Subject: kick-off, single-pole fuse disconnector for the DIN rail

Panel builders who protect motor feeders with 14 x 51 cylindrical fuses want a one-pole disconnector they can set side by side and service by hand. We plan 100,000 a year.

**What it must fit**
- EN 60715 rails, 35 x 7.5 and 35 x 15, with lips 1 or 1.5 mm thick.
- 1.5 modules: at most 27 mm wide, with neighbours flat against both sides.
- DIN 43880 panel covers: from 44 mm in front of the rail's lips, everything passes a window 46 mm high, centred on the rail.
- At most 75 mm in front of the lips when shut.
- IEC 60269-2 fuses, 51 mm long, caps 14.3 mm across, up to 5 W loss.
- Stranded copper wire up to 35 mm², about 7.7 mm over the bare strands. Fitters work screw terminals from the front, with drivers set to 3 N m.

**What it must do**
- Carry 50 A at 690 V AC, 50 Hz, in air of 40 °C. It is opened only with the load off.
- Withstand a 6 kV impulse, and a 100 kA fault behind a current-limiting fuse.
- Keep a 12 mm test finger off live metal (IP20, wires fitted), shut, open or between.
- Open and shut with no more than 50 N, and survive a rough pull of 100 N. Fuses are changed without tools.
- Show a blown fuse at the front.
- Weigh at most 170 g with its fuse (21 g).

**Cost**
Factory cost of 3 euros without the fuse.

**Who makes it**
We have a toolroom, injection presses, stamping presses and an assembly line. Our regular suppliers do turned parts, springs, die castings, extrusions, sintered parts, plating, heat treatment, circuit boards and standard fasteners.

# The design

**What the panel and the fuse already fix**

1. **Load cases.** The fuse gives off 5 W and I allow 1 W for the contacts, with neighbours on both sides. At 3 N m, an M5 screw pushes with 3 / (0.15 × 0.005) = 4 kN. A 6 kV impulse asks for 5.5 mm of air. The 100 N pull is worst with the holder open, where it levers against the stops.

2. **Width.** The cap and two 1.5 mm copper jaws take 14.3 + 3 = 17.3 mm. Steel springs outside them bring this to 21.5. A room of 22.2 and two side walls of 2.15 make 26.5 mm.

**Getting a 51 mm fuse out of a 46 mm window**

3. **A hinged carrier.** A fuse 51 mm long cannot leave broadside through a 46 mm window. It could lie front to back and be pulled straight out, but then the hand takes all the clip friction. I estimate 45 N per jaw. With friction of 0.3 that is 27 + 27 = 54 N, over the limit. On a hinge the caps sit 20.8 and 24.0 mm from the pivot and the handle's edge 36 mm, so the clips ask (27 × 20.8 + 27 × 24.0) / 36 = 34 N of the hand. Opening swings the upper cap forwards and the lower cap backwards, so the two clips face opposite ways.

4. **Lean 20°, swing 60°.** Open, the pocket points forwards and 10° up. An upright fuse would need 80° of swing for that. A lean of 40° would put the handle 75.8 mm in front of the lips; at 20° it stands at 67.0.

5. **Carrier.** One PA6-GF30 V0 moulding holds the fuse in a pocket 14.6 mm across at its foot, with a wall of 1.1 to 1.5 mm. Hollow trunnions of 7.2 mm turn in 7.5 mm holes in both side walls. A trough behind the fuse passes between the upper jaws and, when open, lies between them and a finger. The upper clip is therefore 9.5 mm deep from the fuse's axis, against 8 below. A sprung finger on the heel snaps past one of two ribs to hold the carrier shut or open.

6. **The 100 N pull.** At the handle's root, 8.2 mm from its edge, the blade is 26 wide and about 1.86 thick: 820 / 15 = 55 MPa. Open, the two stop lugs share 100 × 36 / 15.75 = 229 N, or 16 MPa each on 5.5 × 1.3 mm.

**Fifty amps through jaws that stay tight**

7. **Contacts.** Clip and tail are one piece of copper, so there is no joint to heat up. The tail is 10 × 1.5 mm, 3.3 A/mm². The two slit jaws have 2 × 4.8 × 1.5 = 14.4 mm², 3.5 A/mm². Silver plating keeps the wiping faces sound.

8. **Separate springs.** Copper relaxes when warm. A springy copper alloy would hold better, but costs more and conducts less. I keep plain copper and put a U of 1.8 mm stainless wire round each clip, pressing each jaw with an estimated 45 N. It also backs the jaws during a fault. The cost aim decides this.

**A clamp the wire cannot miss**

9. **Fixed cage, moving pad.** In a rising-cage clamp the wire goes between the tail and the floor of a moving cage, and a half-closed cage lets it slip in behind that floor. I fix the cage and let the screw push a C-shaped pad onto the wire. The pad travels 8.1 mm, its back shuts the entry in front of it, and the screw's head lifts it again. The throat is 7.9 × 10.4 mm.

10. **Cage.** Strip 1.8 mm thick is folded into a ring. Its ends lap under the screw and, with a drawn collar, give 5.4 mm of M5 thread. Even as beams held rigid at both ends, the laps see 4,000 × 13.3 / 8 = 6,650 N mm on 4.1 mm³ beside the hole, about 1,600 MPa. Soft steel would yield, so the cage is case-hardened. That hardens only the skin, though, and the core beneath still yields. The floor opposite takes the same 4 kN on 4.8 mm³, so it and the threaded wall must both be deeper and of a steel that is strong right through, which may cost more. Only 0.2 mm is free behind the floor, so tail, pad and screw must move forward to make room, which takes from the 7.6 mm in point 12.

**A narrow case between hot neighbours**

11. **Seam near one face.** The housing is a 22.75 mm deep tub and the cover 3.75 mm, apart from its lips and spigots. Contacts, cages, carrier and latch all lie in the tub. A seam in the middle would run through every contact seat and leave parts half supported during assembly. The part of the case behind the shoulder measures 96 × 42.5 × 26.5 mm, 108 cm³. Solid, it would weigh about 150 g, so the shells are thin-walled and cored.

12. **Insulation.** Lips on the cover enter rebates in the housing beside the clips and round the terminals, which lengthens the way out through the seam. Spigots do the same round the rivets. The screw openings are 7 mm across, with live metal at least 7.6 mm inside.

13. **Heat.** A chimney 4.3 mm wide and 4.25 deep runs up each side face, so two neighbours form a duct 8.5 mm across. Vents in the chin and one side let air past the fuse, but a neighbour covers those in the side.

14. **Rail.** A fixed hook reaches 2.3 mm behind the upper lip. Its 1.6 mm slot narrows to 0.9 at the root and wedges on either lip. A sprung acetal latch with 3 mm of travel takes the lower lip on a ramp, which removes the play. A 0.7 mm flat behind the ramp holds if the foot is pulled.

15. **Blown-fuse lamp.** An LED with a bridge and four 330 kΩ resistors, left off the drawn board, lies across the fuse: 690 / 1.32 MΩ = 0.52 mA and 0.36 W. A sound fuse shorts it out.

**Making 100,000 a year**

- Housing, cover, carrier, indicator insert: injection moulded PA6-GF30 V0. The shells open across the width, with 0.5° draft. Slides form the screw openings, fuse pocket and lamp window.
- Latch: moulded acetal. Lens: moulded polycarbonate.
- Contacts: copper ETP from progressive dies, inside bends 1.2 mm, silver plated.
- Cages and pads: stamped DC01, case-hardened, zinc plated.
- Clip springs: formed wire. Latch spring: coiled steel wire.
- Rivets: headed brass with hollow tails.
- Indicator: FR4 board with two stamped phosphor bronze strips.
- Bought: ISO 7048 M5 × 16 screws. The user buys the fuse.

**Order of assembly**

1. Clinch and solder the strips to the board. Put the lens in the carrier, slide in the board and snap in the insert.
2. Push a spring onto each clip, slide a cage over each tail, start the screw and slide on the pad.
3. Lay both terminals in the housing.
4. Lay in the carrier open, then shut it.
5. Load the spring into the latch and lay both in.
6. Add the cover and set four rivets.

**Check against the brief**

- Rails: met; recess 35.6 mm, both lip thicknesses wedge.
- Width 27: met, 26.5, or 26.8 with the carrier slid to one side; a neighbour pushes it flush.
- Window 46: met only at nominal sizes, 45.3 over the handle, with only 0.2 mm to spare at the top, or 0.1 with the hinge's play taken up. Moulding and rail tolerances can use that up, so the handle's top edge must come down.
- Depth 75: met, 67.0.
- Fuse size: met; its corner swings at 27.7 mm under a roof at 28.5.
- 35 mm² wire: met, 7.9 mm throat for 7.7.
- 3 N m: missed by the sum in point 10. The cage is the weak spot, and its hardened case is not enough; a deeper cage is still to be tested.
- 50 A with a 5 W fuse at 40 °C: to be tested between neighbours. If it runs too hot, the side vents must move to where no neighbour covers them.
- 690 V: creepage not worked out. The paths through the seam, round the rivets and out of the screw openings must be measured and set against the moulding's tracking class.
- 6 kV and 100 kA: to be tested. The gaps at the caps reach full size only at the open stop.
- Test finger: to be tested at every angle.
- 50 N effort: missed at the worst. The clips ask 34 N at nominal sizes, with the snap finger on top, but an estimated 60 N with the largest cap in the tightest clips. The clip springs must be softer and set further in, so that the largest cap meets well under 50 × 36 / (0.6 × 44.8) = 67 N per jaw, as that sum leaves out the snap finger and the spreading of the jaws on shutting. The wire has to be worked out afresh, and the effort both ways, and grip on the smallest cap and during a fault, tested.
- 100 N pull: to be tested; worked stresses are in point 6.
- Tool-free fuse change: met; the handle opens the carrier, and 6 mm of the fuse's cap then stands out of the case to be pulled.
- Blown-fuse signal: not shown yet. The LED and resistors must be drawn on the board, and the light from 0.52 mA judged through the lens. It will work only with voltage on and a load connected.
- Mass 170 g: met as drawn, about 150 with the fuse; the deeper cages must keep within the 20 g left.
- Cost of 3 euros: not costed; pieces, plating and assembly must be priced, with the stronger cages. Plain copper with wire springs, rivets and a standard screw serve it.

**Open points**

- The model below still has the thin cage, in the DC01 listed above, the stiff clip springs, the high handle and the bare indicator board.
- All four hold up its release: the cage because a wire could work loose, the springs because the effort is over the limit, the handle because it could catch on the panel cover, the board because it cannot yet show a blown fuse.

design.py (build123d, millimetres) builds the pieces and their assembly, and ends with product, the parts list, where each made piece names the folder of its shop programs. Its other words: bodies: what moves as one, the first standing still; joins: how the copies of a body hold; joints: a tree, each at 0 in the pose drawn; after: joints that move first; holds_by: the pair that keeps a setting, or hand, or load; flexible: thin and springy; stops: copies that meet at the end of a range; followers: pushed along until they touch; springs: their two ends; order: each copy with the way it comes from, and how far; show: about six seconds of the product at work; stands: false if it is held, hung or bolted down; mounted: what a wall, door or bench holds; set: formed after fitting; comes_out: pulls right out; pushed: stays until it is moved on; limbs: a latch, tab or flap that bends as part of its piece; yearly: how many are made in a year; spec: the ratings, loads, sizes and flows of such a product; turn: leaves its place by turning; tools: tool points with their payload.

FILE: design.py
from functools import cache
from math import cos, radians, sin, sqrt, tan

from build123d import *


# Side views are (y, z): y = 0 on the rail's lips, z = 0 midway between the terminals.
DRAFT, CARRIER_DRAFT = 0.5, 0.7
SIDE, SEAM, END = 13.25, -9.5, 48
ENDS = SIDES = (1, -1)

# Foot for the EN 60715 rails 35 x 7.5 and 35 x 15, and DIN 43880 nose
RAIL_Z, RECESS, HOOK_REACH, HOOK_LEAD, FOOT = 4, 35.6, 2.3, 0.5, 5.5  # hook and lugs end at the rail's 5.5 limit
LIP_SLOT, SLOT_ROOT, SLOT_WEDGE = 1.6, 0.9, 0.3  # a lip of 1 or 1.5 wedges in the hook's root
RAIL_TOP, RAIL_LOW = RAIL_Z + RECESS / 2, RAIL_Z - RECESS / 2
NOSE_H, SHOULDER, FRONT, CHIN, BACK = 45, -44, -42.5, -54.8, 2.5
NOSE_TOP, NOSE_LOW = RAIL_Z + NOSE_H / 2, RAIL_Z - NOSE_H / 2
NOSE_EDGE = [(CHIN, -9.8), (-59.6, 1.6), (-59.6, 4.6), (-59.1, 5.7), (-60, 8.6), (-54.5, 14.7), (-56.5, 17.8), (-63.2, 20.35)]
HOOD_TIP, HOOD_R, WALL = (-63.6, 21.4), 37, 1.5
CORNER_R, HEEL_R, EDGE_R = 1.2, 4, 0.4
FLUTE, FLUTE_PITCH, FLUTES = (1.4, 3.4), 5, 5

# Side faces
CHIMNEY, WAIST = (-14.3, -10), 9
GROOVE_W, FIRST_GROOVE_W, GROOVE_PITCH = 1.6, 1.1, 3
FIN_GROOVES, BLOCK_GROOVES, CHIN_VENTS = 5, 3, 3
FIN_FRONT, FIN_Y, FIN_START, FIN_STEP, FIN_DEEP, FIN_KNEE = -29.8, -26.7, 27, 1.1, 33, 36
FIN_ROWS = [FIN_Y + i * GROOVE_PITCH for i in range(FIN_GROOVES)]
BLOCK_Y, BLOCK_Z, BLOCK_L, BLOCK_DEPTH = -34.9, 41.2, 10.8, 2.5
SHALLOW, END_GROOVE_X, END_GROOVE_DEPTH = 1, -4, 0.6
RIVETS = [(y, end * z) for y, z in ((-40, 31.4), (-5.8, 29)) for end in ENDS]
GANG_HOLES = [(-33.5, 32), (-4.5, 21), (-4.5, -21)]
GANG_FLOOR = (-10.6, 6)  # the hole beside the live screw is blind from both sides
BORE_D, GANG_D, GANG_DEPTH, RIVET_BOSS = 5, 3, 1.2, 3.5
VENT_X, VENT_W, VENT_FLOOR = 1, 1.4, 0.8  # a floor under the hood's slits covers the live cap
HOOD_VENTS = [((-49.7, 21), (-51.1, 28)), ((-52.5, 20.4), (-54.5, 27))]
CHIN_VENT_X, CHIN_VENT_Y, CHIN_VENT_TOP = 8, -49, -15.8
SIDE_VENTS, SIDE_VENT = [(-37.4, 27), (-34.5, 26.3)], (1.5, 1.8)

# Carrier, in its own side view: origin on the pivot, z along the fuse
PIVOT, TILT, SWING = (-43.5, -3.5), 20, 60
TRUNNION_D, PIVOT_HOLE, PIVOT_FLOOR, PLAY = 7.2, 4.2, 8.7, 0.3  # the trunnions' holes are blind
CARRIER_X, BELLY_R, HEAD_BACK, HEAD_TOP = 10.8, 13, 0.3, 27.8
BELLY_FROM, BROW = 182, [(-13.4, 10.6), (-12.7, 15.1), (-11.7, HEAD_TOP)]
HANDLE, HANDLE_X = [(-13.1, 15), (-11.6, 15), (-10.4, 26.7), (-10.4, 36), (-11.9, 36)], 13
EYE, EYE_R, EYE_D = (-9.2, 23.7), 2.8, 2.6
EAR, EAR_POCKET = [(-11, 23.7), (-7.5, 21.6), (-4.6, 21.6), (-5.2, 24.1), (-10, 28.4), (-11, 28.4)], [(-10.4, 25.8), (-8.7, 26), (-10.4, 27.5)]
WINDOW_Z, WINDOW, WINDOW_R = 7.5, (6.4, 4.4), 0.6
SEAL_HOLE, SEAL_D = (-9.7, 14.7), 1.8  # a wire through case and carrier seals it shut
SEAL_NOTCH, SEAL_NOTCH_X = [(-14, 12.4), (-9.7, 14.2), (-9.7, 14.8), (-14, 14.8)], 8
FUSE_Y, FUSE_FOOT, FUSE_L, CAP_D, CAP_L, BODY_D = 7, -27.2, 51, 14.3, 12, 13.7  # IEC 60269-2 size 14 x 51
POCKET_R, SLEEVE_R, SLEEVE_FOOT, SLEEVE_REACH = 7.3, 8.8, -19, 16.1
TROUGH_X, TROUGH_Y, TROUGH_TOP = 6.6, 12, 22.5
STOP_Y, STOP_Z, STOP_X = (4, 8, 11), (-18.5, -13), 9.5  # lugs on the sleeve meet pads on the side walls when open
HEAD_CORINGS = [((-12, -8.3), (-7, 3.8), WALL / 2), ((-11.4, -8.3), (5.1, 12), 4.7), ((-10.6, -8.3), (16.8, 20.4), WALL / 2)]
FINGER_ROOT, FINGER_T, FINGER_X, PIP_AT, PIP_ANGLE, PIP_R = (14.8, -27.9), 1.5, 5, 33.2, -37, 1.3  # snap finger
SNAP_AT, SNAP_LEAD, SNAP_R = 34.85, 2.9, 1  # ribs that hold the carrier shut and open

# Blown-fuse indicator, in a shaft of the carrier's head
SHAFT_X, SHAFT_Y, STRIP_SLOT = 7.3, (-6.7, -1.8), 2
BOARD_Y, BOARD_T, BOARD_X, BOARD_Z = -3, 1.6, 8.3, (-9, 10.3)
GROOVE_X, GROOVE_Y = BOARD_X + 0.2, (BOARD_Y - BOARD_T - 0.05, BOARD_Y + 0.15)
TAB_Z, TAB_W, TAB_HOLE, TAB_TOE, SOLDER = {1: 2.5, -1: -5}, 1, 1.6, 1.8, 0.05
STRIP_T, STRIP_W, STRIP_R, STRIP_HEEL, STRIP_SLANT, STRIP_LEAD, STRIP_TIP = 0.25, 3, 0.75, 3.6, 16.5, 45, 2.2
LENS_Y, LENS_T, LENS_FLANGE = -6.8, 2.4, (9, 10.5, 1)
ARM_W, ARM_SLIT, BARB, BARB_Z = 1.2, 1.2, 0.8, (11.5, 13.7)

# Contacts and terminals
COPPER, COPPER_R, TAIL_W, JAW_W, JAW_SLOT, SLOT_END = 1.5, 1.2, 10, 6, 1.2, {1: 4.5, -1: 3}
CLIP_Z, CLIP_DEPTH, JAW_PAST, FLARE_L, FLARE = {1: 19.6, -1: -23}, {1: 9.5, -1: 8}, 1.5, 2.3, 40
TAIL_Y, TAIL_RUN, UPPER_KNEE, UPPER_SLOPE = -5.6, 33.5, 12.2, 43
WIRE_D, WIRE_R, WIRE_X, WIRE_LEG, WIRE_TIP = 1.8, 2.7, 10.1, 8.7, 2
SPRING_SLANT = TILT + 15  # a clip spring is pushed on at a slant, clear of the upper tail
SCREW_Z, SCREW_HOLE = 39.5, 7
SCREW_D, SCREW_PITCH, SCREW_L, RUN_OUT, HEAD_D, HEAD_H, HEAD_R = 5, 0.8, 16, 1.6, 8.5, 3.3, 0.4  # ISO 7048 M5 x 16
CROSS, CROSS_CORE, CROSS_DEPTH = (4.8, 1.1), 2.3, 2.5  # ISO 4757 recess Z2
CAGE_T, CAGE_R, CAGE_W, CAGE_H, CAGE_L, LAP_GAP, NECK_H = 1.8, 0.9, 11.5, 10.9, 8.8, 0.04, 1.8
PAD_T, PAD_R, PAD_TOE, PAD_TRAVEL, FORK_W, FORK_TOE, FORK_PLAY = 1, 0.6, 4, 8.1, 6, 2, 0.2
CAGE_Y, CAGE_TOP, PAD_BACK = TAIL_Y + COPPER, CAGE_H + 2 * CAGE_T + LAP_GAP + NECK_H, CAGE_L / 2 + 0.1
TAIL_END, PAD_Y = SCREW_Z + CAGE_L / 2, TAIL_Y - PAD_TRAVEL
SCREW_Y, PAD_H, FORK_ROOT = PAD_Y - PAD_T - SCREW_L, SCREW_L + HEAD_H + FORK_PLAY + 2 * PAD_T, 3 * PAD_T
COLLAR, COLLAR_X = [(-15.9, END), (-0.1, END), (-0.1, 50.5), (-14.4, 50.5)], 6.7
THROAT = (PAD_Y + PLAY, TAIL_Y + 0.1)  # for 35 mm2, level with the tail
ENTRY = [(THROAT[0], 43), (THROAT[1], 43), (THROAT[1], 45.8), (-1.1, 51), (THROAT[0], 51)]  # funnel for the wire
SERRATION, SERRATION_PITCH = (7, 0.2, 0.6), 3

# Rooms in the case, and their half widths
SEAT_W, SEAT_X, POCKET_X, ROOM_X = COPPER + 0.5, 5.2, 7.8, CARRIER_X + PLAY
ROOM_END, GUIDE_R, GUIDE_ARC, RIB = 31.3, 28.5, (78, 114), 1.3
ROOM_BACK = [(-2, 18.2), (-7.2, 18.2), (-7.2, 23), (-9.5, 23), (-9.5, ROOM_END)]
VENT_DUCT = [(-28, ROOM_END), (-31, 28.2), (-38.4, 28.2), (-38.4, 26.2), (-35.3, 25.4), (-30.5, 25.4), (-30.5, 24.4)]  # round a baffle to the side vents
GUARD_X, GUARD_Y = 8.2, (1, 2.4)  # ribs that keep fingers from the upper jaws
POCKET_Y, POCKET_L, RIM_Y = (-32, -2.1), CAGE_L + 0.6, PAD_Y - PAD_H - 0.15
CAGE_STOP, PAD_SLOT = CAGE_Y - CAGE_TOP + NECK_H - PLAY, SCREW_Z + PAD_BACK + PAD_T + PLAY
POCKET_Z = (SCREW_Z - POCKET_L / 2, SCREW_Z + POCKET_L / 2)
BAFFLE_Y, BAFFLE = (-37.5, -40.3), (1.8, 10)
CORING = [(0, 23.3), (3.7, 23.3), (1.9, 40), (0, 40)]
LIP_T, FIT, CLIP_LIP_X, TERMINAL_LIP_X, LIP_HOOK, LIP_TOP = 1, 0.15, -3.5, 0.5, 43.4, 48.5
HOOD_LIP, FRONT_LIP = (-52.5, -37.8), [(-42.1, NOSE_LOW + WALL), (-41.5, -30.5)]
TONGUE = [(SEAM, -53), (-6.5, -56), (-6.5, -66), (SEAM, -66)]
RIVET_D, RIVET_HEAD, RIVET_HEAD_H, RIVET_X, RIVET_BORE, FLANGE_D, FLANGE_H = 2.5, 4.4, 0.8, (-11, 5), 1.7, 3.8, 0.4
SPIGOT_X = 2  # spigots locate the cover and lengthen the creepage to the rivets

# Rail latch and its guides
LUGS = [[(-1, RAIL_LOW), (1.5, RAIL_LOW), (3.8, -15), (3.8, -16.3), (-1, -19)],
        [(-1, -29), (3, -29.7), (3, -33), (FOOT, -32.6), (FOOT, -34.6), (3.5, -35.5), (0.5, -35.5), (0.5, -37.5), (1.4, -38.2), (1.4, -39.4),
         (0.2, -40), (0.2, -41.5), (1, -42.2), (1, -43.2), (-1, -44.2)]]
TRACK_X, TRACK_Y, TRACK_END, TRACK_LIP_X = -SEAM, (-0.1, 1.9), -43, 7.7
LATCH_X, LATCH_Y, LATCH_REACH, LATCH_TRAVEL, LATCH_FOOT = TRACK_LIP_X - PLAY, (0.25, 1.6, 5), 2.9, 3, TRACK_END - 1
CATCH_Y, CATCH_FLAT = (1.5, 2), 0.7
PULL_X, PULL_Y, PULL_END, PULL_EYE = (-9.2, -1), 3.5, -55, (5, 2)  # screwdriver eye beside the wire
NUB_X, NUB_Y, NUB_Z, NUB_LEAD = -2.5, 2.3, (-35, -32.5), 1
COIL_D, COIL_WIRE, COIL_L, COIL_Y, COIL_Z = 3.2, 0.5, 16, 1.9, NUB_Z[1] + 0.15

CARRIER = Pos(0, *PIVOT) * Rot(X=TILT)
CLIP = {end: CARRIER * Pos(0, FUSE_Y, CLIP_Z[end]) * Rot(X=90 - 90 * end, Y=90 + 90 * end) for end in ENDS}


def polar(length, angle, start=(0, 0)):
    return start[0] + length * cos(radians(angle)), start[1] + length * sin(radians(angle))


def tilted(y, z, swing=0):
    """A point of the carrier in the case's side view."""
    return polar(z, TILT + swing + 90, polar(y, TILT + swing, PIVOT))


def shape(*outlines, both_ends=False):
    """Polygons as one sketch."""
    with BuildSketch() as sketch:
        for points in outlines:
            with BuildLine():
                Polyline(points, close=True)
            make_face()
        if both_ends:
            mirror(about=Plane.XZ)
    return sketch.sketch


def span(ys, zs):
    return [(ys[0], zs[0]), (ys[1], zs[0]), (ys[1], zs[1]), (ys[0], zs[1])]


def discs(centres, d):
    with BuildSketch() as sketch:
        with Locations(centres):
            Circle(d / 2)
    return sketch.sketch


def band(points, thickness, radius=0):
    """Edge view of a strip that is bent along points, with that inner radius."""
    with BuildSketch() as sketch:
        with BuildLine():
            FilletPolyline(points, radius=radius + thickness / 2) if radius else Line(points)
        trace(line_width=thickness)
    return sketch.sketch


def grown(view, play):
    with BuildSketch() as sketch:
        add(view)
        offset(amount=play, kind=Kind.INTERSECTION)
    return sketch.sketch


def prism(view, x0, x1, angle=DRAFT):
    """A side view drawn out from x0 to x1, narrowing by the draft."""
    way = Vector(x1 - x0, 0, 0).normalized()
    with BuildPart() as body:
        with BuildSketch(Plane.YZ.offset(x0)):
            add(view)
        extrude(amount=abs(x1 - x0), dir=way)
    if not angle:
        return body.solids()
    return [s.draft(s.faces().filter_by(Axis.X, reverse=True), Plane((x0, 0, 0), z_dir=way), angle) for s in body.solids()]


def both_ways(view, x, angle=DRAFT):
    return prism(view, 0, x, angle) + prism(view, 0, -x, angle)


def slab(outline, y0, y1, taper=0):
    """A front view (x, z) drawn out from y0 to y1."""
    with BuildPart() as body:
        with BuildSketch(Plane.XZ.offset(-y0)):
            add(shape(outline))
        extrude(amount=y0 - y1, taper=taper)
    return body.part


@cache
def case_view():
    hook = RAIL_TOP - HOOK_REACH
    with BuildSketch() as view:
        with BuildLine():
            Polyline((SHOULDER, NOSE_TOP), (FRONT, END), (BACK, END), (FOOT, RAIL_TOP + WALL), (FOOT, hook),
                     (LIP_SLOT + HOOK_LEAD, hook), (LIP_SLOT, hook + HOOK_LEAD), (LIP_SLOT, RAIL_TOP - SLOT_WEDGE), (SLOT_ROOT, RAIL_TOP),
                     (0, RAIL_TOP), (0, -END), (FRONT, -END), (SHOULDER, NOSE_LOW), (CHIN, NOSE_LOW), *NOSE_EDGE, HOOD_TIP)
            RadiusArc(HOOD_TIP, (SHOULDER, NOSE_TOP), HOOD_R)
        make_face()
        fillet(view.vertices().sort_by_distance((0, -END))[0], HEEL_R)
        fillet([view.vertices().sort_by_distance(p)[0] for p in ((FRONT, END), (BACK, END), (FRONT, -END), (FOOT, hook), *NOSE_EDGE[5:7])], CORNER_R)
        with Locations((0, RAIL_Z)), GridLocations(0, FLUTE_PITCH, 1, FLUTES):
            Rectangle(*FLUTE, mode=Mode.SUBTRACT)
    return view.sketch


@cache
def room_view():
    """The fuse's room. Its curved roof guides the fuse home, and a slotted wall carries the upper contact."""
    mouth, (guide, crown) = (-65, 18.4), (polar(GUIDE_R, angle, PIVOT) for angle in GUIDE_ARC)
    sill = [tilted(*polar(z, BELLY_FROM - 90, polar(BELLY_R + 0.4, BELLY_FROM)), SWING) for z in (20, 8)]
    knee, heel = tail_path(1)[1:3]
    with BuildSketch() as view:
        with BuildLine():
            Polyline(mouth, *sill, (sill[1][0], NOSE_LOW + WALL), (SHOULDER + WALL, NOSE_LOW + WALL), (FRONT + 0.7, -ROOM_END),
                     *[(y, -z) for y, z in reversed(ROOM_BACK)], *ROOM_BACK, *VENT_DUCT, guide)
            RadiusArc(crown, guide, GUIDE_R)
            RadiusArc(mouth, crown, HOOD_R - WALL)
        make_face()
        add(discs(RIVETS[:2], 2 * RIVET_BOSS), mode=Mode.SUBTRACT)
        add(band([polar(3 * COPPER, UPPER_SLOPE, knee), heel], SEAT_W + 2 * RIB), mode=Mode.SUBTRACT)
        for angle in (SNAP_LEAD, SWING - SNAP_LEAD):
            y, z = polar(SNAP_AT, TILT + PIP_ANGLE + angle, PIVOT)
            SlotCenterPoint((0, z), (y, z), 2 * SNAP_R, mode=Mode.SUBTRACT)
    return view.sketch


def pocket_view(front, back):
    return shape(span((front, back), POCKET_Z), both_ends=True)


def waist_view():
    """Where the side walls step in behind the chimney and the fins."""
    back = CHIMNEY[1] + RIB
    return shape(span((CHIMNEY[0] - RIB, back), (0, END)), span((FIN_FRONT - RIB, back), (ROOM_END - 0.5, END)), both_ends=True)


def wide_view():
    with BuildSketch() as view:
        add([room_view(), pocket_view(CHIMNEY[1], POCKET_Y[1]), shape(CORING)])
        add(waist_view(), mode=Mode.SUBTRACT)
    return view.sketch


def tail_path(end):
    """Middle line of a contact from the back of its clip to the end of its tail."""
    back, y = FUSE_Y + end * (CLIP_DEPTH[end] + COPPER / 2), TAIL_Y + COPPER / 2
    start, tail = tilted(back, CLIP_Z[end] + JAW_W / 2), [(y, end * TAIL_RUN), (y, end * TAIL_END)]
    if end > 0:
        knee = tilted(back, UPPER_KNEE)
        return [start, knee, (knee[0] + (TAIL_RUN - knee[1]) / tan(radians(UPPER_SLOPE)), TAIL_RUN), *tail]
    return [start, (start[0] + (start[1] + TAIL_RUN) * tan(radians(TILT)), -TAIL_RUN), *tail]


def collar_root_view(top, play=0):
    return shape(span((COLLAR[0][0] - play, COLLAR[1][0] + play), (END - HEEL_R - play, top)), both_ends=True)


def track_lip_view():
    return shape(span((TRACK_Y[1], TRACK_Y[1] + WALL), (TRACK_END, RAIL_LOW)))


def tongue(play=0):
    """The cover's share of the hood."""
    with BuildPart() as block:
        with BuildSketch(Plane.XY.offset(NOSE_EDGE[-2][1])), Locations((0, play)):
            add(shape(TONGUE))
        extrude(amount=NOSE_H / 4)
    return block.part


def clip_lips_view():
    """Lips of the cover that lengthen the way through the seam to the clips."""
    with BuildSketch() as view:
        add(discs([PIVOT], 2 * GUIDE_R + LIP_T) - discs([PIVOT], 2 * GUIDE_R - LIP_T))
        add(shape(span(HOOD_LIP, (0, END))), mode=Mode.INTERSECT)
        add(band(FRONT_LIP, LIP_T))
    return view.sketch


def terminal_lips_view(rebate=False):
    """Lips of the cover that line the end and back walls of both terminals up to the wire's funnel, or the housing's rebate for them."""
    roof, throat, back, ledge = PAD_SLOT + LIP_T / 2, THROAT[0] - LIP_T / 2, POCKET_Y[1] + LIP_T / 2, POCKET_Z[1] + LIP_T / 2
    with BuildSketch() as view:
        add(band([(BAFFLE_Y[1], LIP_HOOK), (BAFFLE_Y[1], roof), (throat, roof), (throat, LIP_TOP)], LIP_T, PLAY))
        add(band([(THROAT[1], ledge), (back, ledge), (back, ROOM_END)], LIP_T, PLAY))
        if rebate:
            add(shape(span((RIM_Y, throat), (SCREW_Z, roof)), span((throat, sum(THROAT) / 2), (SCREW_Z, LIP_TOP)),
                      span((throat, back), (POCKET_Z[0] + FIT, POCKET_Z[1] + LIP_T))))
        mirror(about=Plane.XZ)
    return grown(view.sketch, FIT) if rebate else view.sketch


def wall_ribs(side):
    """The carrier's open stop, and the guard in front of the upper jaw."""
    stop = [tilted(y, z, SWING) for y, z in span(STOP_Y[1:], STOP_Z)]
    guard = [tilted(y, z) for y, z in span(GUARD_Y, (SLEEVE_REACH + 0.5, GUIDE_R + side * PLAY))]
    return prism(shape(stop), side * ROOM_X, side * STOP_X) + prism(shape(guard), side * ROOM_X, side * GUARD_X)


@cache
def housing_rooms():
    track, nub = shape(span((TRACK_Y[0], 2 * FOOT), (PULL_END, RAIL_LOW + 0.5))), shape(span((-1, NUB_Y), NUB_Z))
    with BuildSketch() as seats:
        add([band(tail_path(end), SEAT_W, COPPER_R - 0.25) for end in ENDS])
        add(pocket_view(RIM_Y, POCKET_Y[1]))
        add(shape(ENTRY, span((RIM_Y, THROAT[0]), (SCREW_Z, PAD_SLOT)), both_ends=True))
        add(shape(*[[(y, end * z), *tail_path(end)[2:], (y, end * TAIL_END)] for end, y, z in ((1, PAD_Y + PAD_T, ROOM_END), (-1, RIM_Y, TAIL_RUN))]))
    with BuildSketch() as baffles:
        with Locations([(y, end * BLOCK_Z) for y in BAFFLE_Y for end in ENDS]):
            Rectangle(*BAFFLE)
    with BuildPart() as rooms:
        add(prism(room_view() + pocket_view(*POCKET_Y) - pocket_view(CAGE_STOP - RIB, CAGE_STOP), SEAM, POCKET_X))
        add(prism(wide_view(), SEAM, ROOM_X))
        add(prism(seats.sketch, SEAM, SEAT_X))
        add(prism(baffles.sketch, SEAM, -SEAM))
        add(prism(grown(waist_view(), FIT) + discs([(y - WALL, z) for y, z in RIVETS[2:]], BORE_D - 1), SEAM, -POCKET_X, 0))
        add(prism(grown(clip_lips_view(), FIT), SEAM, CLIP_LIP_X + PLAY))
        add(prism(terminal_lips_view(rebate=True), SEAM, TERMINAL_LIP_X + PLAY))
        add(prism(collar_root_view(-PULL_END, 0.2), SEAM, -SEAT_X))
        add(prism(discs(RIVETS, BORE_D), SEAM, SPIGOT_X + 0.2) + prism(discs(GANG_HOLES[:1], GANG_D), SEAM, GANG_FLOOR[1] - WALL))
        for view, x in ((track, NUB_X), (track - nub, TRACK_LIP_X), (track - nub - track_lip_view(), TRACK_X)):
            add(prism(view, SEAM, x))
        add(slab([(NUB_X, COIL_Z), (NUB_X, COIL_Z - NUB_LEAD), (NUB_X + NUB_LEAD, COIL_Z)], 0, NUB_Y))  # the nub's lead-in under the spring
        add(tongue(FIT))
    return rooms.part


@cache
def side_recesses(side):
    """Chimney, fins, grooves and holes of one side face."""
    face = side * SIDE
    rows = [(FIN_FRONT, FIN_FRONT + FIRST_GROOVE_W)] + [(y - GROOVE_W / 2, y + GROOVE_W / 2) for y in FIN_ROWS]
    with BuildSketch() as grooves:
        with Locations([(BLOCK_Y, end * BLOCK_Z) for end in ENDS]), GridLocations(GROOVE_PITCH, 0, BLOCK_GROOVES, 1):
            SlotOverall(BLOCK_L, GROOVE_W, rotation=90)
    with BuildPart() as cuts:
        add(prism(shape(span(CHIMNEY, (0, END + 1)), *[span(row, (FIN_DEEP, END + 1)) for row in rows], both_ends=True), face, side * WAIST))
        add(prism(shape(*[span(row, (FIN_START - (i - 1) * FIN_STEP, FIN_KNEE)) for i, row in enumerate(rows)], both_ends=True), face, face - side * SHALLOW))
        with BuildSketch(Plane.XZ.offset(-CHIMNEY[0])):
            add(shape([(face, FIN_KNEE), (face, END + 1), (side * WAIST, END + 1)], both_ends=True))
        extrude(amount=CHIMNEY[0] - FIN_FRONT - 0.5)
        add(prism(grooves.sketch, face, face - side * BLOCK_DEPTH))
        add(prism(discs(RIVETS, BORE_D), face, RIVET_X[side > 0]))
        add(prism(discs(RIVETS, RIVET_D + 0.2), face, SEAM, 0))
        add(prism(discs(GANG_HOLES, BORE_D), face, face - side * GANG_DEPTH))
        add(prism(discs(GANG_HOLES[:1], GANG_D), face, GANG_FLOOR[side > 0]) + prism(discs(GANG_HOLES[1:], GANG_D), face, SEAM))
        add(prism(discs([PIVOT], TRUNNION_D + PLAY) + discs([tilted(*SEAL_HOLE)], SEAL_D), face, side * ROOM_X, 0))
    return cuts.part


def case_blank(side):
    with BuildPart() as blank:
        add(prism(case_view(), SEAM, side * SIDE))
        rim = blank.faces().sort_by(Axis.X)[-(side > 0)].edges()
        fillet([edge for edge in rim if abs(edge.center().Z - RAIL_Z) > RECESS / 2 + 1 and edge.center().Y < 0], EDGE_R)
        add(prism(shape(*LUGS), side * TRACK_X, side * SIDE))
        guide = span((-1, TRACK_Y[1] + WALL + 0.2), (TRACK_END - 0.2, RAIL_LOW))
        add(prism(shape(guide), NUB_X if side > 0 else SEAM, side * (TRACK_X + RIB), 0))
    return blank.part


def screw_openings(length=12):
    with BuildPart() as holes:
        with Locations([Pos(0, RIM_Y + PLAY - length / 2, end * SCREW_Z) * Rot(X=90) for end in ENDS]):
            Cone(SCREW_HOLE / 2, SCREW_HOLE / 2 + length * tan(radians(DRAFT)), length)
    return holes.part


def make_housing():
    slits = Sketch() + [band(line, VENT_W) for line in HOOD_VENTS]
    with BuildSketch() as vents:
        with Locations((CHIN_VENT_Y, NOSE_LOW)), GridLocations(GROOVE_PITCH, 0, CHIN_VENTS, 1):
            Rectangle(GROOVE_W, 2 * (CHIN_VENT_TOP - NOSE_LOW))
    with BuildSketch() as end_grooves:
        with Locations([(y, end * END) for y in FIN_ROWS[:-1] for end in ENDS]):
            Rectangle(GROOVE_W, 2 * END_GROOVE_DEPTH)
    with BuildPart() as housing:
        add(case_blank(1))
        add(prism(shape(COLLAR, both_ends=True) + collar_root_view(END), -SEAT_X, COLLAR_X))
        add(housing_rooms(), mode=Mode.SUBTRACT)
        add(wall_ribs(1))
        add([side_recesses(1), *prism(slits, SIDE, SIDE - SHALLOW)], mode=Mode.SUBTRACT)
        add(prism(slits - discs([PIVOT], 2 * (GUIDE_R + VENT_FLOOR)), SIDE, VENT_X), mode=Mode.SUBTRACT)
        add(prism(vents.sketch, SIDE, CHIN_VENT_X) + prism(end_grooves.sketch, SIDE, END_GROOVE_X), mode=Mode.SUBTRACT)
        with Locations([(SIDE, y, z) for y, z in SIDE_VENTS]):
            Box(2 * (SIDE - ROOM_X), *SIDE_VENT, mode=Mode.SUBTRACT)
        add(screw_openings(), mode=Mode.SUBTRACT)
    return housing.part


def make_cover():
    with BuildSketch() as keepers:  # they hold cages, pads and contacts in their seats
        add(shape(span((CAGE_STOP - RIB, CAGE_STOP), (POCKET_Z[0] + PLAY, PAD_SLOT)),
                  span((RIM_Y + PLAY, COLLAR[0][0] + PLAY), (POCKET_Z[1], PAD_SLOT + PLAY)), both_ends=True))
        for end in ENDS:
            a, b = (Vector(p) for p in tail_path(end)[1:3])
            add(band([a + (b - a) * 0.2, b - (b - a) * 0.2], COPPER))
    with BuildPart() as cover:
        add(case_blank(-1))
        add(prism(waist_view(), SEAM, -POCKET_X, 0))
        add(prism(keepers.sketch, SEAM, -SEAT_X))
        add(prism(discs(RIVETS, BORE_D - 2 * FIT) - discs(RIVETS, RIVET_D + 0.2), SEAM, SPIGOT_X))
        add(prism(collar_root_view(END) - pocket_view(*POCKET_Y), SEAM, -SEAT_X, 0))
        add(prism(shape(COLLAR, both_ends=True), -COLLAR_X, -SEAT_X, 0))
        add(prism(track_lip_view(), SEAM, -TRACK_LIP_X, 0))
        add(prism(case_view() - room_view(), SEAM, TONGUE[1][0], 0)[0] & tongue())
        add(prism(wide_view(), SEAM, -ROOM_X), mode=Mode.SUBTRACT)
        add(wall_ribs(-1) + prism(clip_lips_view(), -ROOM_X, CLIP_LIP_X))
        add(prism(terminal_lips_view(), SEAM, TERMINAL_LIP_X))
        add(prism(shape(COLLAR, both_ends=True), SEAM, -COLLAR_X, 0), mode=Mode.SUBTRACT)
        add(side_recesses(-1), mode=Mode.SUBTRACT)
    return cover.part


def shaft_section():
    """Top view of the indicator's shaft, with a groove for each edge of the board."""
    return shape(span((-SHAFT_X, SHAFT_X), SHAFT_Y), span((-GROOVE_X, GROOVE_X), GROOVE_Y))


def carrier_bores(top=HEAD_TOP + 1):
    """Fuse pocket, indicator shaft and the slot for the strips between them, all open at the top."""
    slot = shape(span((-STRIP_SLOT, STRIP_SLOT), (BOARD_Y - PLAY, FUSE_Y)))
    with BuildPart() as bores:
        for section, floor in ((discs([(0, FUSE_Y)], 2 * POCKET_R), FUSE_FOOT), (shaft_section(), BOARD_Z[0]), (slot, SLEEVE_FOOT - 1)):
            with BuildSketch(Plane.XY.offset(floor)):
                add(section)
            bore = extrude(amount=top - floor, dir=(0, 0, 1), mode=Mode.PRIVATE).solid()
            add(bore.draft(bore.faces().filter_by(Axis.Z, reverse=True), Plane.XY.offset(floor), -DRAFT))
    return bores.part


def lamp_window(length=8):
    with BuildPart() as window:
        with BuildSketch(Plane.XZ.offset(-SHAFT_Y[0])), Locations((0, WINDOW_Z)):
            RectangleRounded(*WINDOW, WINDOW_R)
        extrude(amount=length, taper=-DRAFT)
    return window.part


def make_carrier():
    pip, back, heel = polar(PIP_AT, PIP_ANGLE), FUSE_Y + SLEEVE_R, FUSE_FOOT - WALL
    with BuildSketch() as head:
        with BuildLine():
            Polyline(polar(BELLY_R, BELLY_FROM), *BROW, (HEAD_BACK, HEAD_TOP), (HEAD_BACK, -BELLY_R), (0, -BELLY_R))
            CenterArc((0, 0), BELLY_R, BELLY_FROM, 270 - BELLY_FROM)
        make_face()
    inside = grown(head.sketch, -WALL)
    with BuildPart() as carrier:
        add(both_ways(discs([(0, 0)], 2 * SLEEVE_REACH) + shape(span((-BELLY_R, back + 1), (SLEEVE_FOOT, 0))), CARRIER_X))  # sleeve, clear of the jaws' arc
        add(both_ways(shape(span((TROUGH_Y, back + 1), (heel, TROUGH_TOP))), TROUGH_X))  # open, the trough shuts the way to the upper jaws
        with Locations((0, FUSE_Y)):
            Cylinder(SLEEVE_R, 2 * FUSE_L, rotation=(0, 0, 90), mode=Mode.INTERSECT)
        add(both_ways(shape(span((FUSE_Y, back + PLAY), (heel, FUSE_FOOT)), span((TROUGH_Y + 1, back + PLAY), (heel, FUSE_FOOT + 3))), FINGER_X))  # shoulder
        add(both_ways(band([FINGER_ROOT, pip], FINGER_T) + discs([pip], 2 * PIP_R), FINGER_X))
        add(both_ways(head.sketch, CARRIER_X, CARRIER_DRAFT))
        add(both_ways(shape(HANDLE, EAR) + discs([EYE], 2 * EYE_R), HANDLE_X))
        for side in SIDES:
            add(prism(discs([(0, 0)], TRUNNION_D + 2 * CARRIER_X * tan(radians(CARRIER_DRAFT))), 0, side * SIDE, CARRIER_DRAFT))
            add(prism(shape(span(STOP_Y[:2], STOP_Z)), side * (SLEEVE_R - 1), side * CARRIER_X))
            for centre, d, floor in (((0, 0), PIVOT_HOLE, PIVOT_FLOOR), (EYE, EYE_D, 0), (SEAL_HOLE, SEAL_D, 0)):
                add(prism(discs([centre], d), side * SIDE, side * floor), mode=Mode.SUBTRACT)
            for ys, zs, floor in HEAD_CORINGS:
                add(prism(shape(span(ys, zs)) & inside, side * CARRIER_X, side * floor), mode=Mode.SUBTRACT)
            for outline, face, floor in ((SEAL_NOTCH, CARRIER_X, SEAL_NOTCH_X), (EAR_POCKET, HANDLE_X, CARRIER_X)):
                add(prism(shape(outline), side * face, side * floor), mode=Mode.SUBTRACT)
            add(prism(grown(shape(span(GROOVE_Y, BARB_Z)), FIT), side * CARRIER_X, side * GROOVE_X), mode=Mode.SUBTRACT)  # for the insert's barb
        add([carrier_bores(), lamp_window()], mode=Mode.SUBTRACT)
    return carrier.part


def make_insert():
    """Plug of the indicator's shaft: its stem keeps board and lens in, and two arms snap into the cheeks."""
    foot, neck, arm = BOARD_Z[1] + FIT, HEAD_TOP - WALL, GROOVE_X - ARM_W
    barb = [(arm, neck), (arm, BARB_Z[0]), (GROOVE_X, BARB_Z[0]), (GROOVE_X + BARB, BARB_Z[1] - 0.5), (GROOVE_X + BARB, BARB_Z[1]),
            (GROOVE_X, BARB_Z[1]), (GROOVE_X, neck)]
    with BuildPart() as insert:
        with BuildSketch(Plane.XY.offset(neck)):
            add(grown(shaft_section() + shape(span((-STRIP_SLOT, STRIP_SLOT), (BOARD_Y, FUSE_Y - POCKET_R - 0.8))), FIT))
        extrude(amount=WALL)
        add(slab(span((ARM_SLIT - arm, arm - ARM_SLIT), (foot, neck)), *GROOVE_Y))
        for side in SIDES:
            add(slab([(side * x, z) for x, z in barb], *GROOVE_Y))
            add(slab(span((side * STRIP_SLOT, side * (STRIP_SLOT + ARM_W)), (foot, neck)), LENS_Y + LENS_FLANGE[2] + 0.1, GROOVE_Y[0]))
    return insert.part


def make_lens():
    """A light guide that fills the window, with a flange behind it."""
    with BuildPart() as lens:
        Box(*LENS_FLANGE, align=(Align.CENTER, Align.CENTER, Align.MAX))
        with BuildSketch():
            RectangleRounded(WINDOW[0] - 0.2, WINDOW[1] - 0.2, WINDOW_R)
        extrude(amount=LENS_T, taper=1)
    return lens.part


def make_board():
    with BuildPart() as board:
        with BuildSketch():
            add(shape(span((-BOARD_X, BOARD_X), BOARD_Z)))
            add(discs([(0, z) for z in TAB_Z.values()], TAB_HOLE), mode=Mode.SUBTRACT)
        extrude(amount=BOARD_T)
    return board.part


def strip_path():
    """Middle line of an indicator strip: tab clinched through the board, heel on its back, springy leg, knee on the fuse's cap, lead-in."""
    slant, turn = radians(STRIP_SLANT), radians(STRIP_SLANT + STRIP_LEAD)
    bulge = (STRIP_R + STRIP_T / 2) * (tan(turn / 2) * sin(slant) + cos(slant) - 1)
    toe, heel, y = BOARD_Y - BOARD_T - SOLDER - STRIP_T / 2, BOARD_Y + SOLDER + STRIP_T / 2, FUSE_Y - CAP_D / 2 - STRIP_T / 2 + bulge
    knee = (y, STRIP_HEEL + (y - heel) / tan(slant))
    return [(toe, TAB_TOE), (toe, 0), (heel, 0), (heel, STRIP_HEEL), knee, polar(STRIP_TIP, 90 + STRIP_LEAD, knee)]


def make_strip(path=None):
    with BuildPart() as strip:
        add(prism(band(path or strip_path(), STRIP_T, STRIP_R), -STRIP_W / 2, STRIP_W / 2, 0))
        with Locations([(side * (TAB_W + STRIP_W) / 2, BOARD_Y) for side in SIDES]):
            Box(STRIP_W, BELLY_R, 2 * TAB_TOE, mode=Mode.SUBTRACT)
    return strip.part


def jaw_path(end):
    x = (CAP_D + COPPER) / 2
    return [polar(FLARE_L, FLARE - 90, (x, -JAW_PAST)), (x, -JAW_PAST), (x, CLIP_DEPTH[end] + COPPER / 2)]


def contact(end):
    """A clip with two slit jaws round the fuse's axis, and its tail into the terminal."""
    with BuildPart() as tail:
        add(prism(band(tail_path(end), COPPER, COPPER_R), -TAIL_W / 2, TAIL_W / 2, 0))
        with Locations([(0, TAIL_Y + SERRATION[1] / 2, end * SCREW_Z + i * SERRATION_PITCH / 2) for i in ENDS]):
            Box(*SERRATION, mode=Mode.SUBTRACT)
    with BuildPart() as clip:
        with BuildSketch():
            add(band(jaw_path(end) + [(-x, y) for x, y in reversed(jaw_path(end))], COPPER, COPPER_R))
        extrude(amount=JAW_W / 2, both=True)
        with BuildSketch(Plane.YZ):
            SlotCenterPoint((-JAW_PAST, 0), (SLOT_END[end], 0), JAW_SLOT)
        extrude(amount=SIDE, both=True, mode=Mode.SUBTRACT)
        add(CLIP[end].inverse() * tail.part)
    return clip.part


def make_upper_contact():
    return contact(1)


def make_lower_contact():
    return contact(-1)


def clip_spring_path():
    """A U behind the clip, whose knees lie in the slits of the jaws."""
    knee = (CAP_D / 2 + COPPER + sqrt(WIRE_D**2 - JAW_SLOT**2) / 2, -WIRE_LEG)
    leg = [polar(WIRE_TIP, -75, knee), knee, (WIRE_X, WIRE_D / 2)]
    return leg + [(-x, y) for x, y in reversed(leg)]


def make_clip_spring():
    with BuildPart() as spring:
        with BuildLine() as path:
            FilletPolyline(clip_spring_path(), radius=WIRE_R)
        with BuildSketch(Plane(path.wire() @ 0, z_dir=path.wire() % 0)):
            Circle(WIRE_D / 2)
        sweep(path=path.wire())
    return spring.part


def cage_path():
    """Middle line of the cage's strip, whose two ends lap under the screw."""
    x, floor, lap = (CAGE_W + CAGE_T) / 2, CAGE_T / 2, -CAGE_H - CAGE_T / 2
    top = lap - CAGE_T - LAP_GAP
    return [(CAGE_W / 2 - CAGE_R, lap), (-x, lap), (-x, floor), (x, floor), (x, top), (-CAGE_W / 2, top)]


def make_cage():
    with BuildPart() as cage:
        with BuildSketch():
            add(band(cage_path(), CAGE_T, CAGE_R))
        extrude(amount=CAGE_L / 2, both=True)
        with BuildSketch(Plane.XZ.offset(CAGE_TOP)):  # drawn collar: with both laps, one diameter of thread
            Circle((SCREW_D - SCREW_PITCH + CAGE_T) / 2)
        extrude(amount=-NECK_H)
        with BuildSketch(Plane.XZ):
            Circle(SCREW_D / 2)
        extrude(amount=2 * CAGE_H, mode=Mode.SUBTRACT)
    return cage.part


def pad_path():
    """Middle line of the pad: its foot presses the wire, its back shuts the entry in front of it, and the screw's head lifts its fork."""
    foot, back, fork = -PAD_T / 2, PAD_BACK + PAD_T / 2, PAD_T / 2 - PAD_H
    return [(foot, -PAD_TOE), (foot, back), (fork, back), (fork, -FORK_TOE)]


def make_pad():
    with BuildPart() as pad:
        add(prism(band(pad_path(), PAD_T, PAD_R), -TAIL_W / 2, TAIL_W / 2, 0))
        with Locations((0, -PAD_H)):
            Box(FORK_W, 2 * FORK_ROOT, 2 * CAGE_L, mode=Mode.SUBTRACT)
    return pad.part


def make_screw():
    with BuildPart() as recess:
        with BuildSketch(Plane.XY.offset(HEAD_H)):
            Rectangle(CROSS_CORE + PLAY, CROSS_CORE + PLAY, rotation=45)
            with PolarLocations(0, 2, angular_range=180):
                Rectangle(HEAD_D, CROSS[1])
        extrude(amount=-CROSS_DEPTH, taper=4)
        with Locations((0, 0, HEAD_H - CROSS_DEPTH / 2)):
            Cone(CROSS_CORE / 2, CROSS[0] / 2, CROSS_DEPTH, mode=Mode.INTERSECT)
    with BuildPart() as screw:
        Cylinder(HEAD_D / 2, HEAD_H, align=(Align.CENTER, Align.CENTER, Align.MIN))
        fillet(screw.edges().sort_by(Axis.Z)[-1], HEAD_R)
        Cylinder(SCREW_D / 2, SCREW_L, align=(Align.CENTER, Align.CENTER, Align.MAX))
        chamfer(screw.edges().sort_by(Axis.Z)[0], HEAD_R)
        add(recess.part, mode=Mode.SUBTRACT)
    return screw.part


def make_rivet():
    grip = RIVET_X[1] - RIVET_X[0]
    with BuildPart() as rivet:
        for d, z, h in ((RIVET_HEAD, 0, RIVET_HEAD_H), (RIVET_D, 0, -grip), (FLANGE_D, -grip, -FLANGE_H)):
            with BuildSketch(Plane.XY.offset(z)):
                Circle(d / 2)
            extrude(amount=h)
        with Locations((0, 0, -grip)):
            Cylinder(RIVET_BORE / 2, 2 * RIVET_BORE, mode=Mode.SUBTRACT)
    return rivet.part


def latch_pockets():
    """Window for the housing's nub, whose ends are the stops; a deeper seat, which holds the spring short until the nub is in; corings."""
    window, bore = (NUB_Z[0] - 0.2, NUB_Z[1] + 0.2 + LATCH_TRAVEL), COIL_D / 2 + 0.2
    corings = [span((side * (NUB_X - WALL), side * (RIB - LATCH_X)), (LATCH_FOOT + WALL, RAIL_LOW - 2)) for side in SIDES]
    corings.append(span((NUB_X, -NUB_X), (LATCH_FOOT + WALL, window[0] - 2)))
    with BuildPart() as pockets:
        add(slab(span((NUB_X - PLAY, TRACK_X), window), LATCH_Y[0], NUB_Y + 0.2, 1))
        for outline in (span((-bore, bore), (COIL_Z - 0.05, COIL_Z + COIL_L + 0.05)), *corings):
            add(slab(outline, LATCH_Y[0], COIL_Y + bore, 1))
    return pockets.part


def make_latch():
    face, flange, back = LATCH_Y
    length, tip = (LATCH_FOOT, RAIL_LOW), RAIL_LOW + LATCH_REACH
    catch = [(face, RAIL_LOW), (CATCH_Y[0], tip - CATCH_FLAT), (CATCH_Y[0], tip), (CATCH_Y[1], tip), (back, RAIL_LOW)]
    with BuildPart() as latch:
        for xs, zs, y in (((PLAY - TRACK_X, TRACK_X - PLAY), length, flange), ((-LATCH_X, LATCH_X), length, back), (PULL_X, (PULL_END, LATCH_FOOT), PULL_Y)):
            add(slab(span(xs, zs), face, y))
        fillet(latch.edges().filter_by(Axis.Y).group_by(Axis.Z)[0], WALL)
        add(prism(shape(catch), -LATCH_X, LATCH_X, 0))  # its wedge meets the rail's lip before the latch meets its stop
        with Locations((sum(PULL_X) / 2, 0, PULL_END + WALL + PULL_EYE[1] / 2)):
            Box(PULL_EYE[0], 2 * back, PULL_EYE[1], mode=Mode.SUBTRACT)
        add(latch_pockets(), mode=Mode.SUBTRACT)
    return latch.part


def make_latch_spring():
    with BuildPart() as spring:
        with BuildSketch():
            Circle(COIL_D / 2)
            Circle(COIL_D / 2 - COIL_WIRE, mode=Mode.SUBTRACT)
        extrude(amount=COIL_L)  # the envelope of the coils
    return spring.part


def make_fuse():
    with BuildPart() as fuse:
        Cylinder(BODY_D / 2, FUSE_L)
        with Locations([(0, 0, end * (FUSE_L - CAP_L) / 2) for end in ENDS]):
            Cylinder(CAP_D / 2, CAP_L)
        rims = fuse.edges().filter_by(GeomType.CIRCLE).sort_by(Axis.Z)
        fillet([rims[0], rims[-1]], 0.5)
    return fuse.part


CASE = Pos(0, 0, -PULL_END)
DRAWER = CASE * CARRIER
TERMINAL = {end: CASE * Rot(Y=90 - 90 * end) for end in ENDS}


def at(x, y, z):
    return list((CASE * Pos(x, y, z)).position)


def terminal_steps(n, name, end):
    return [{"put": [name]}, {"put": [f"Clip spring-{n}"], "from": [0, *polar(end, SPRING_SLANT)], "travel": 15},
            {"put": [f"Cage-{n}"], "from": [0, 0, end], "travel": 15}, {"put": [f"Terminal screw-{n}"], "from": [0, -1, 0], "travel": 20},
            {"put": [f"Thrust pad-{n}"], "from": [0, 0, end], "travel": 15}]


GREY, LEFT, FUSE_AXIS = "#d9dadb plastic", [-1, 0, 0], [0, *polar(1, 90 + TILT)]
POLES = [(1, "upper", 1), (2, "lower", -1)]
CONTACTS = {1: "Upper contact-1", 2: "Lower contact-1"}

if __name__ == "__main__":
    clip_spring, cage, pad, screw, rivet, strip = make_clip_spring(), make_cage(), make_pad(), make_screw(), make_rivet(), make_strip()
    assembly = Compound(children=[
        CASE * make_housing(),  # Housing-1
        CASE * make_cover(),  # Cover-1
        *[CASE * Pos(RIVET_X[1], y, z) * Rot(Y=90) * rivet for y, z in RIVETS],  # Rivet
        CASE * CLIP[1] * make_upper_contact(),  # Upper contact-1
        CASE * CLIP[-1] * make_lower_contact(),  # Lower contact-1
        *[CASE * CLIP[end] * Pos(0, CLIP_DEPTH[end] + COPPER) * clip_spring for end in ENDS],  # Clip spring
        *[TERMINAL[end] * Pos(0, CAGE_Y, SCREW_Z) * cage for end in ENDS],  # Cage
        *[TERMINAL[end] * Pos(0, PAD_Y, SCREW_Z) * pad for end in ENDS],  # Thrust pad
        *[TERMINAL[end] * Pos(0, SCREW_Y, SCREW_Z) * Rot(X=90) * screw for end in ENDS],  # Terminal screw
        DRAWER * make_carrier(),  # Carrier-1
        DRAWER * make_insert(),  # Indicator insert-1
        DRAWER * Pos(0, LENS_Y, WINDOW_Z) * Rot(X=90) * make_lens(),  # Lens-1
        DRAWER * Pos(0, BOARD_Y, 0) * Rot(X=90) * make_board(),  # Indicator board-1
        *[DRAWER * Pos(0, 0, TAB_Z[end]) * Rot(Y=90 - 90 * end) * strip for end in ENDS],  # Indicator strip
        DRAWER * Pos(0, FUSE_Y, FUSE_FOOT + FUSE_L / 2) * make_fuse(),  # Fuse-1
        CASE * make_latch(),  # Rail latch-1
        CASE * Pos(0, COIL_Y, COIL_Z) * make_latch_spring(),  # Latch spring-1
    ])

product = {
    "name": "DIN rail fuse disconnector, one pole, 14 x 51",
    "yearly": 100000,
    "pieces": {
        "Housing": {"folder": "housing", "material": "PA6-GF30 V0", "finish": GREY},
        "Cover": {"folder": "cover", "material": "PA6-GF30 V0", "finish": GREY},
        "Rivet": {"folder": "rivet", "material": "brass C260", "finish": "brass", "set": True},
        "Upper contact": {"folder": "upper_contact", "material": "copper ETP", "finish": "silver"},
        "Lower contact": {"folder": "lower_contact", "material": "copper ETP", "finish": "silver"},
        "Clip spring": {"folder": "clip_spring", "material": "stainless spring steel 301", "finish": "stainless steel"},
        "Cage": {"folder": "cage", "material": "steel DC01", "finish": "zinc steel",
                 "threads": [{"male": False, "d": SCREW_D, "pitch": SCREW_PITCH, "from": [0, -CAGE_TOP, 0], "to": [0, -CAGE_H, 0]}]},
        "Thrust pad": {"folder": "pad", "material": "steel DC01", "finish": "zinc steel"},
        "Terminal screw": {"bought": "cheese head screw ISO 7048 M5x16 8.8 Z2", "material": "zinc-plated steel", "finish": "zinc steel", "grams": 3.4,
                           "threads": [{"male": True, "d": SCREW_D, "pitch": SCREW_PITCH, "from": [0, 0, -SCREW_L], "to": [0, 0, -RUN_OUT]}]},
        "Carrier": {"folder": "carrier", "material": "PA6-GF30 V0", "finish": GREY},
        "Indicator insert": {"folder": "insert", "material": "PA6-GF30 V0", "finish": GREY},
        "Lens": {"folder": "lens", "material": "PC V0", "finish": "dark red clear"},
        "Indicator board": {"folder": "board", "material": "FR4"},
        "Indicator strip": {"folder": "strip", "material": "phosphor bronze", "finish": "tin", "flexible": True, "set": True},
        "Fuse": {"bought": "cylindrical fuse 14x51 gG 50 A 690 V", "material": "ceramic with silver-plated copper caps", "finish": "silver", "grams": 21},
        "Rail latch": {"folder": "latch", "material": "acetal (POM)", "finish": GREY},
        "Latch spring": {"folder": "latch_spring", "material": "spring steel", "finish": "steel"},
    },
    "bodies": {
        "case": ["Housing-1", "Cover-1"],
        "carrier": ["Carrier-1", "Indicator insert-1", "Lens-1", "Indicator board-1", "Indicator strip-1", "Indicator strip-2"],
        "fuse": ["Fuse-1"],
        "latch": ["Rail latch-1"],
        **{f"{pole} screw": [f"Terminal screw-{n}"] for n, pole, end in POLES},
        **{f"{pole} pad": [f"Thrust pad-{n}"] for n, pole, end in POLES},
    },
    "joins": [
        *[[f"Rivet-{n}", "Cover-1", "stake"] for n in (1, 2, 3, 4)],
        *[[f"Clip spring-{n}", name, "snap"] for n, name in CONTACTS.items()],
        *[[f"Indicator strip-{n}", "Indicator board-1", "solder"] for n in (1, 2)],
        ["Indicator insert-1", "Carrier-1", "snap"],
    ],
    "joints": [
        {"name": "carrier", "type": "hinge", "on": "case", "moves": "carrier", "at": at(0, *PIVOT), "axis": [1, 0, 0], "range": [0, SWING],
         "holds_by": ["Carrier-1", "Housing-1"]},
        {"name": "fuse", "type": "slide", "on": "carrier", "moves": "fuse", "at": at(0, *tilted(FUSE_Y, 0)), "axis": FUSE_AXIS, "range": [0, FUSE_L + 5],
         "after": {"carrier": SWING}, "comes_out": True, "holds_by": "hand"},  # the open pocket slopes inward, so that a fuse that is let go slides home
        {"name": "latch", "type": "slide", "on": "case", "moves": "latch", "at": at(0, COIL_Y, NUB_Z[1]), "axis": [0, 0, -1], "range": [0, LATCH_TRAVEL]},
        *[{"name": f"{pole} screw", "type": "screw", "on": "case", "moves": f"{pole} screw", "at": at(0, SCREW_Y, end * SCREW_Z), "axis": [0, 1, 0],
           "pitch": SCREW_PITCH, "range": [0, 360 * PAD_TRAVEL / SCREW_PITCH]} for n, pole, end in POLES],
        *[{"name": f"{pole} pad", "type": "slide", "on": "case", "moves": f"{pole} pad", "at": at(0, PAD_Y, end * SCREW_Z), "axis": [0, 1, 0],
           "range": [0, PAD_TRAVEL]} for n, pole, end in POLES],
    ],
    "stops": [
        *[{"joint": "carrier", "at": angle, "between": ["Carrier-1", "Housing-1"]} for angle in (0, SWING)],  # open, a second lug meets the cover
        *[{"joint": "latch", "at": travel, "between": ["Rail latch-1", "Housing-1"]} for travel in (0, LATCH_TRAVEL)],
        *[{"joint": f"{pole} pad", "at": travel, "between": [f"Thrust pad-{n}", other]}
          for n, pole, end in POLES for travel, other in ((0, "Housing-1"), (PAD_TRAVEL, CONTACTS[n]))],
        {"joint": "fuse", "at": 0, "between": ["Fuse-1", "Carrier-1"]},
    ],
    "limbs": [{"name": "snap finger", "of": "Carrier-1", "box": [[-TROUGH_X, FUSE_Y + SLEEVE_R + 0.5, FUSE_FOOT - 2], [TROUGH_X, PIP_AT, STOP_Z[1]]],
               "at": at(0, *tilted(*FINGER_ROOT)), "axis": [1, 0, 0], "range": [0, 4]}],  # it bends along its whole length
    "followers": [{"joint": "snap finger", "between": ["snap finger", "Housing-1"], "toward": -1},
                  *[{"joint": f"{pole} pad", "between": [f"Thrust pad-{n}", f"Terminal screw-{n}"], "pushed": True} for n, pole, end in POLES]],
    "springs": [{"copy": "Latch spring-1", "from": ["case", at(0, COIL_Y, COIL_Z)], "to": ["latch", at(0, COIL_Y, COIL_Z + COIL_L)]}],
    "order": [
        {"group": "indicator", "steps": [{"put": ["Indicator board-1"]},
                                         {"put": ["Indicator strip-1", "Indicator strip-2"], "from": [0, *polar(1, TILT)], "travel": 10}]},
        *[{"group": f"{pole} terminal", "steps": terminal_steps(n, CONTACTS[n], end)} for n, pole, end in POLES],
        {"group": "drawer", "steps": [
            {"put": ["Carrier-1"]},
            {"put": ["Lens-1"], "path": [[0, *polar(LENS_T + 0.5, TILT)], [0, *polar(40, 90 + TILT)]]},
            *[{"put": [copy], "from": FUSE_AXIS, "travel": 60} for copy in ("@indicator", "Indicator insert-1")],
            {"put": ["Fuse-1"], "from": FUSE_AXIS, "travel": 70}]},  # the holder is sold empty and the user fits the fuse
        {"group": "sprung latch", "steps": [{"put": ["Rail latch-1"]}, {"put": ["Latch spring-1"], "from": [0, -1, 0], "travel": 10}]},
        {"put": ["Housing-1"]},
        *[{"put": [f"@{pole} terminal"], "from": LEFT, "travel": 35} for n, pole, end in POLES],
        {"put": ["@drawer"], "turn": {"at": at(0, *PIVOT), "axis": [1, 0, 0], "angle": SWING}, "from": LEFT, "travel": 35},  # laid in open, then shut
        *[{"put": [copy], "from": LEFT, "travel": 35} for copy in ("@sprung latch", "Cover-1")],
        {"put": [f"Rivet-{n}" for n in (1, 2, 3, 4)], "from": [1, 0, 0], "travel": 30},
    ],
    "show": [{"light": True, "seconds": 0.8}, {"light": False, "move": {"carrier": SWING}, "seconds": 1.2}, {"move": {"fuse": 45}, "seconds": 1},
             {"move": {"fuse": 0}, "seconds": 1}, {"move": {"carrier": 0}, "seconds": 1.2},
             {"move": {"latch": LATCH_TRAVEL, "upper screw": 1440}, "seconds": 0.8}, {"move": {"latch": 0}, "seconds": 0.3}],
    "stands": False,
    "mounted": ["Housing-1"],
    "spec": {
        "mates": [["Housing-1", "DIN foot"], ["Fuse-1", "fuse 14x51", at(0, *tilted(FUSE_Y, FUSE_FOOT + FUSE_L / 2)), FUSE_AXIS],
                  ["Upper contact-1", "holder 14x51", at(0, *tilted(FUSE_Y, FUSE_FOOT + FUSE_L / 2)), FUSE_AXIS]],
        "swap": {"pull": [0, *polar(1, 90 + TILT + SWING)], "grip": "Fuse-1", "release": "carrier", "live": False, "tools": False},
        "volts": 690, "amps": 50, "hz": 50, "ka": 100, "bil_kv": 6, "watts_lost": 6, "cooling": "AN", "ip": 20, "grams": 150,  # with the fuse
        "loads": [{"joint": "carrier", "newtons": 100}, *[{"joint": f"{pole} screw", "newton_metres": 3} for n, pole, end in POLES]],
    },
}
